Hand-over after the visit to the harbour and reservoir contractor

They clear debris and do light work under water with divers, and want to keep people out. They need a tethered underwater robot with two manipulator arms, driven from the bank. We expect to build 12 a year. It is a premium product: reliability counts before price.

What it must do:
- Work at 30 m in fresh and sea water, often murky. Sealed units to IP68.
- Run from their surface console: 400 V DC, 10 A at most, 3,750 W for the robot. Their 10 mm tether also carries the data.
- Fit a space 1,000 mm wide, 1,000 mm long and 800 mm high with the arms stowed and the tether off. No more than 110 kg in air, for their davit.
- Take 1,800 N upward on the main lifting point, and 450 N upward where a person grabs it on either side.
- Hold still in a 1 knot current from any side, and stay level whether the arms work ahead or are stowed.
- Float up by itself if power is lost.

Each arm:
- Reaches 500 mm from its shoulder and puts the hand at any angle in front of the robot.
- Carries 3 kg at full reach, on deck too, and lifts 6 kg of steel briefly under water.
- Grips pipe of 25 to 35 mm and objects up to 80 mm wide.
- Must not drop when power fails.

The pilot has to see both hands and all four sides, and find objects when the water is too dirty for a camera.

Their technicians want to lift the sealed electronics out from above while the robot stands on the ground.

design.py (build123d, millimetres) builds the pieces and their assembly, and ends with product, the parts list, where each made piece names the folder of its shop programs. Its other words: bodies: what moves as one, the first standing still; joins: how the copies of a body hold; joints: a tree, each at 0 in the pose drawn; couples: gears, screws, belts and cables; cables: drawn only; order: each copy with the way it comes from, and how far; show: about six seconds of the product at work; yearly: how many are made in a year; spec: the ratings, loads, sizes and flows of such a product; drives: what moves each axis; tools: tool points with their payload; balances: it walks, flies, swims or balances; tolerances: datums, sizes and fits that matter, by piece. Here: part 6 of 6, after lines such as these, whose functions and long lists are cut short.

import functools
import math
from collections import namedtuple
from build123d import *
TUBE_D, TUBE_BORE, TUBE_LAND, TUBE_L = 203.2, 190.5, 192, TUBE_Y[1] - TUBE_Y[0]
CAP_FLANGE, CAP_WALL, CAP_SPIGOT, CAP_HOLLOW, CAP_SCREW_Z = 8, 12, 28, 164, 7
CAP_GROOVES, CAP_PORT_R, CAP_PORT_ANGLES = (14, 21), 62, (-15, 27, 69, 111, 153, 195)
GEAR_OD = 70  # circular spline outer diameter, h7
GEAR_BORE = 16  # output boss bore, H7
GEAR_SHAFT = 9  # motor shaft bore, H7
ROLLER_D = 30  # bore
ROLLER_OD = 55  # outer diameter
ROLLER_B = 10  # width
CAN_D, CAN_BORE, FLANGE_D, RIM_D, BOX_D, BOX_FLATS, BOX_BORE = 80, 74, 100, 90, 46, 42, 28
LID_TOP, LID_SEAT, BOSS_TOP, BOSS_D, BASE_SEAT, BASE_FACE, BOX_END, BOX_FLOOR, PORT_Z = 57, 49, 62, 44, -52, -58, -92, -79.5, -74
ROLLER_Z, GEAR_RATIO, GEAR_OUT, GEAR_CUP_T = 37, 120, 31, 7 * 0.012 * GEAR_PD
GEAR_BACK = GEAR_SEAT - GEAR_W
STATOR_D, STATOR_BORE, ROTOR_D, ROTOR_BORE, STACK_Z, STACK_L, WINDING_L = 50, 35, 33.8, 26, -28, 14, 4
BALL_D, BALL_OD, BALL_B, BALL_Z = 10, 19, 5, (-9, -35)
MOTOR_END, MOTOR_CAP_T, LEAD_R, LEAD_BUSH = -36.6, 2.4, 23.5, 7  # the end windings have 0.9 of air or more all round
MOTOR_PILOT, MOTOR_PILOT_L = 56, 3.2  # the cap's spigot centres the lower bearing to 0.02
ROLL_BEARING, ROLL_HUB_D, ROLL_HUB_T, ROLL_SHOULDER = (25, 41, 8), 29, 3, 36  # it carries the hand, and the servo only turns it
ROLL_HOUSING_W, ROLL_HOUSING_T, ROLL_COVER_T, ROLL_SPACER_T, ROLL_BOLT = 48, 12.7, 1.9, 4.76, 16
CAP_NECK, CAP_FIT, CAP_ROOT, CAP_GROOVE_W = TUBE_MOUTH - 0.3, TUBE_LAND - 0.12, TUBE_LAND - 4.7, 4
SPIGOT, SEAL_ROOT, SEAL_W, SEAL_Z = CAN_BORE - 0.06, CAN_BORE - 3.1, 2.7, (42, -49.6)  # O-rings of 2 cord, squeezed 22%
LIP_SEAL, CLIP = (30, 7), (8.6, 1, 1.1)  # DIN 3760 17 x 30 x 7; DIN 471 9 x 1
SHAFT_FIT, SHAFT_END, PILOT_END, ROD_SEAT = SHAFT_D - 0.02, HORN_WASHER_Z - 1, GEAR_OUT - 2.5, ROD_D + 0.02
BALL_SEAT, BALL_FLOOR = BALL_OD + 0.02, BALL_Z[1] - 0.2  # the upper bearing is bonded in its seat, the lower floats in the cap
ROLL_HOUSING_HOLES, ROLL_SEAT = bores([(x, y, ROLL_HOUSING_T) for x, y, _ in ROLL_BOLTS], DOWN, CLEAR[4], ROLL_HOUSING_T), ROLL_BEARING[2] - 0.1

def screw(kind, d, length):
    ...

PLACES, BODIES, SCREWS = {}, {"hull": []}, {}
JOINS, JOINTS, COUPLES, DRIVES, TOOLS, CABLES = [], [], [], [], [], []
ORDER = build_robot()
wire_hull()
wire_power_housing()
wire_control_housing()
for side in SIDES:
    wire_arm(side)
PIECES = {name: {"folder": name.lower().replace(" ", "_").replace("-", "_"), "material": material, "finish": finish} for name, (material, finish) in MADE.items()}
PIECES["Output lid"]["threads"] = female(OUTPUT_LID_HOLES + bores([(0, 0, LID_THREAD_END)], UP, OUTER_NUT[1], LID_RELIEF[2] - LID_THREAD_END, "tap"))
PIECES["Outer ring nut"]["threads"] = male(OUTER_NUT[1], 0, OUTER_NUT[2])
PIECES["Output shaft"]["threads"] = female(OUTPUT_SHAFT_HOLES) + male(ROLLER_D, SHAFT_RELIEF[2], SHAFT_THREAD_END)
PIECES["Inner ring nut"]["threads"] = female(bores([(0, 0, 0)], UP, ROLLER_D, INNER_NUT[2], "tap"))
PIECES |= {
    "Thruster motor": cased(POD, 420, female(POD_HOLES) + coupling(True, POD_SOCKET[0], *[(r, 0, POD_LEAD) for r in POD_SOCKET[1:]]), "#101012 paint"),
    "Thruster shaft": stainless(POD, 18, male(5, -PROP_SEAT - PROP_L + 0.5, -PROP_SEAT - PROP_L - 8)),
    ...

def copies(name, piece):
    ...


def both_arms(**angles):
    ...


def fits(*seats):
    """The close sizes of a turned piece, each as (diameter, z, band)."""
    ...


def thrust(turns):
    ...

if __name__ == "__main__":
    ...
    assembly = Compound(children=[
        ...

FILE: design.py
        *copies("Cap screw M6x25", screw("Cap screw", 6, 25)),  # Cap screw M6x25
        *copies("Cap screw M6x25, nylon patch", screw("Cap screw", 6, 25)),  # Cap screw M6x25, nylon patch
        *copies("Cap screw M6x30, nylon patch", screw("Cap screw", 6, 30)),  # Cap screw M6x30, nylon patch
        *copies("Cap screw M8x16, thread lock", screw("Cap screw", 8, 16)),  # Cap screw M8x16, thread lock
        *copies("Cap screw M8x25, thread lock", screw("Cap screw", 8, 25)),  # Cap screw M8x25, thread lock
        *copies("Cap screw M8x30, nylon patch", screw("Cap screw", 8, 30)),  # Cap screw M8x30, nylon patch
        *copies("Cap screw M8x60, thread lock", screw("Cap screw", 8, 60)),  # Cap screw M8x60, thread lock
        *copies("Cap screw M8x180, thread lock", screw("Cap screw", 8, 180)),  # Cap screw M8x180, thread lock
        *copies("Cap screw M12x30, thread lock", screw("Cap screw", 12, 30)),  # Cap screw M12x30, thread lock
        *copies("Set screw M3x6, thread lock", screw("Set screw", 3, 6)),  # Set screw M3x6, thread lock
        *copies("Tapping screw 2.2x9.5", screw("Tapping screw", 2.2, 9.5)),  # Tapping screw 2.2x9.5
        *copies("Tapping screw 3.9x13", screw("Tapping screw", 3.9, 13)),  # Tapping screw 3.9x13
    ])

product = {
    "name": "ROVINS-V4 underwater work robot",
    "yearly": 12,
    "pieces": PIECES,
    "bodies": BODIES,
    "joins": JOINS,
    "joints": JOINTS,
    "couples": COUPLES,
    "drives": DRIVES,
    "tools": TOOLS,
    "balances": True,
    # Rails: 400 V, 10 A and earth from the surface by the tether, behind the console's fuse, insulation monitor and latching stop button.
    # The earth core ends on both caps of the power housing; toothed washers carry it on to tube and tray. 24 V, 150 A from the converter: its fan (0.1 A),
    # two thruster controllers behind 80 A fuses (8 motors, 11 A each and 18 at peak, on 10 mm2) and the power board.
    # Power board: each arm 24 V (21 A, 34 at peak, on 4 mm2) behind a 30 A fuse and a switch that the stop loop opens; 24 V, 4.6 A behind 7.5 A for the control housing.
    # Stop loop: a watchdog relay on the power board closes it, and so switches on the arms and enables the thruster controllers, only while the computer sends its beat
    # and the power housing is dry. The computer stops the beat on the pilot's command, on a lost link to the surface, and on a leak in its own housing or in a joint.
    # Power link, 6 of 12 poles: 24 V and its return on the two of 40 A, the modem's Ethernet on four of the ten for signals.
    # Signal link, its ten signal poles: three CAN pairs (each arm, the thrusters; terminated at the computer and the last node), beat, run, the power housing's leak line and signal ground.
    # Each arm's CAN pair runs from its own socket on the power board to two signal poles of the arm's connector in the front cap.
    # Each arm's cable (24 V, CAN) has a moulded branch for each of J1 to J4 and runs on to the roll, wrist and grip servo. A driver board feeds only its own motor
    # (4.2 A, 5.8 at peak) and brake (0.3 A), and reads the Hall sensors, the output's magnet and its can's three leak probes. Without power the brakes close.
    # Control housing: the fuse block feeds each unit by a fuse of its own. 24 V: computer (0.7 A), sonar (1.5 A, data on the switch), two lamps (0.7 A each) and the logic supply (1 A).
    # 5 V, 8 A from the logic supply, 4.4 A at peak: video encoder 1.5, its five cameras 0.3 each, Ethernet switch 0.3, flight controller 0.4, tilt servo 0.7.
    # Lamps, tilt servo, depth sensor and this housing's leak probe are on the flight controller.
    # A cable of several cores is drawn as one, without its ties and inner plugs
    "cables": CABLES,
    "order": ORDER,
    "show": [
        {"move": {**both_arms(J1=-15, J2=85, J3=0, J4=-35, J5=0, J6=0, grip=50), "camera tilt": -20, **thrust(2)}, "seconds": 1.5},
        {"move": {**both_arms(J1=5, J2=8, J3=0, J4=-48, J5=60, J6=-30), "camera tilt": 35, **thrust(4)}, "seconds": 1.5},
        {"move": {**both_arms(grip=8), **thrust(5)}, "seconds": 0.6},
        {"move": {**both_arms(J1=-25, J2=25, J3=45, J4=-30, J5=-60, J6=30), "camera tilt": 0, **thrust(7)}, "seconds": 1.3},
        {"move": {**both_arms(J1=0, J2=168, J3=0, J4=-5, J5=0, J6=0), **thrust(10)}, "seconds": 1.8},
    ],
    "tolerances": {
        "Output lid": fits((ROLLER_OD, ROLLER_Z + ROLLER_B / 2, "H7"), (GEAR_OD + 0.02, GEAR_BACK + 2, [-0.02, 0.01]), (LIP_SEAL[0], BOSS_TOP - 3, "H8"), (SPIGOT, LID_SEAT - 2, "js8")),
        "Joint can": fits((CAN_BORE, SEAL_Z[0], "H8")),
        "Base lid": fits((SPIGOT, BASE_SEAT + 1, "js8")),
        "Output shaft": fits((ROLLER_D, ROLLER_Z + ROLLER_B / 2, "h6"), (GEAR_BORE - 0.01, GEAR_OUT - 1, "js7"), (SHAFT_FIT, BOSS_TOP - 2, "h8")),
        "Motor housing": fits((GEAR_OD - 0.01, GEAR_BACK - 5, "js6"), (BALL_SEAT, BALL_Z[0] + BALL_B / 2, "js7"), (STATOR_D + 0.04, STACK_Z + STACK_L / 2, "js7"),
                              (MOTOR_PILOT, MOTOR_END + MOTOR_PILOT_L / 2, "H6")),
        "Motor cap": fits((BALL_SEAT, BALL_Z[1] + BALL_B / 2, "js7"), (MOTOR_PILOT - 0.01, MOTOR_END + MOTOR_PILOT_L / 2, "js6")),
        "Rotor shaft": fits(*[(BALL_D, z + BALL_B / 2, "js6") for z in BALL_Z], (GEAR_SHAFT - 0.01, GEAR_BACK, "js7")),
        "Roll housing": fits((ROLL_BEARING[1], ROLL_HOUSING_T - ROLL_SEAT / 2, "H7")),
        "Roll hub": fits((ROLL_BEARING[0], ROLL_SEAT / 2, "h6")),
        "Pressure tube": fits(*[(TUBE_LAND, z, "H8") for z in (CAP_GROOVES[1], TUBE_L - CAP_GROOVES[1])]),
        "End cap": fits((CAP_FIT, -CAP_FLANGE - CAP_GROOVES[0] + 1, "js8")),
        "together": [["Horn", mate] for mate in ("Can bracket", "Shoulder yoke", "Elbow yoke")] + [["Output lid", "Can bracket"]],
    },
    "spec": {"grams": 90000, "volts": 400, "watts": 3750, "ip": 68, "depth_m": 30,
             "loads": [{"on": "Middle eye-1", "newtons": 2200, "way": [0, 0, 1]},  # 110 kg hoisted with a snatch of 2 g
                       {"on": "Handle bar-1", "newtons": 450, "way": [0, 0, 1]}]},
}
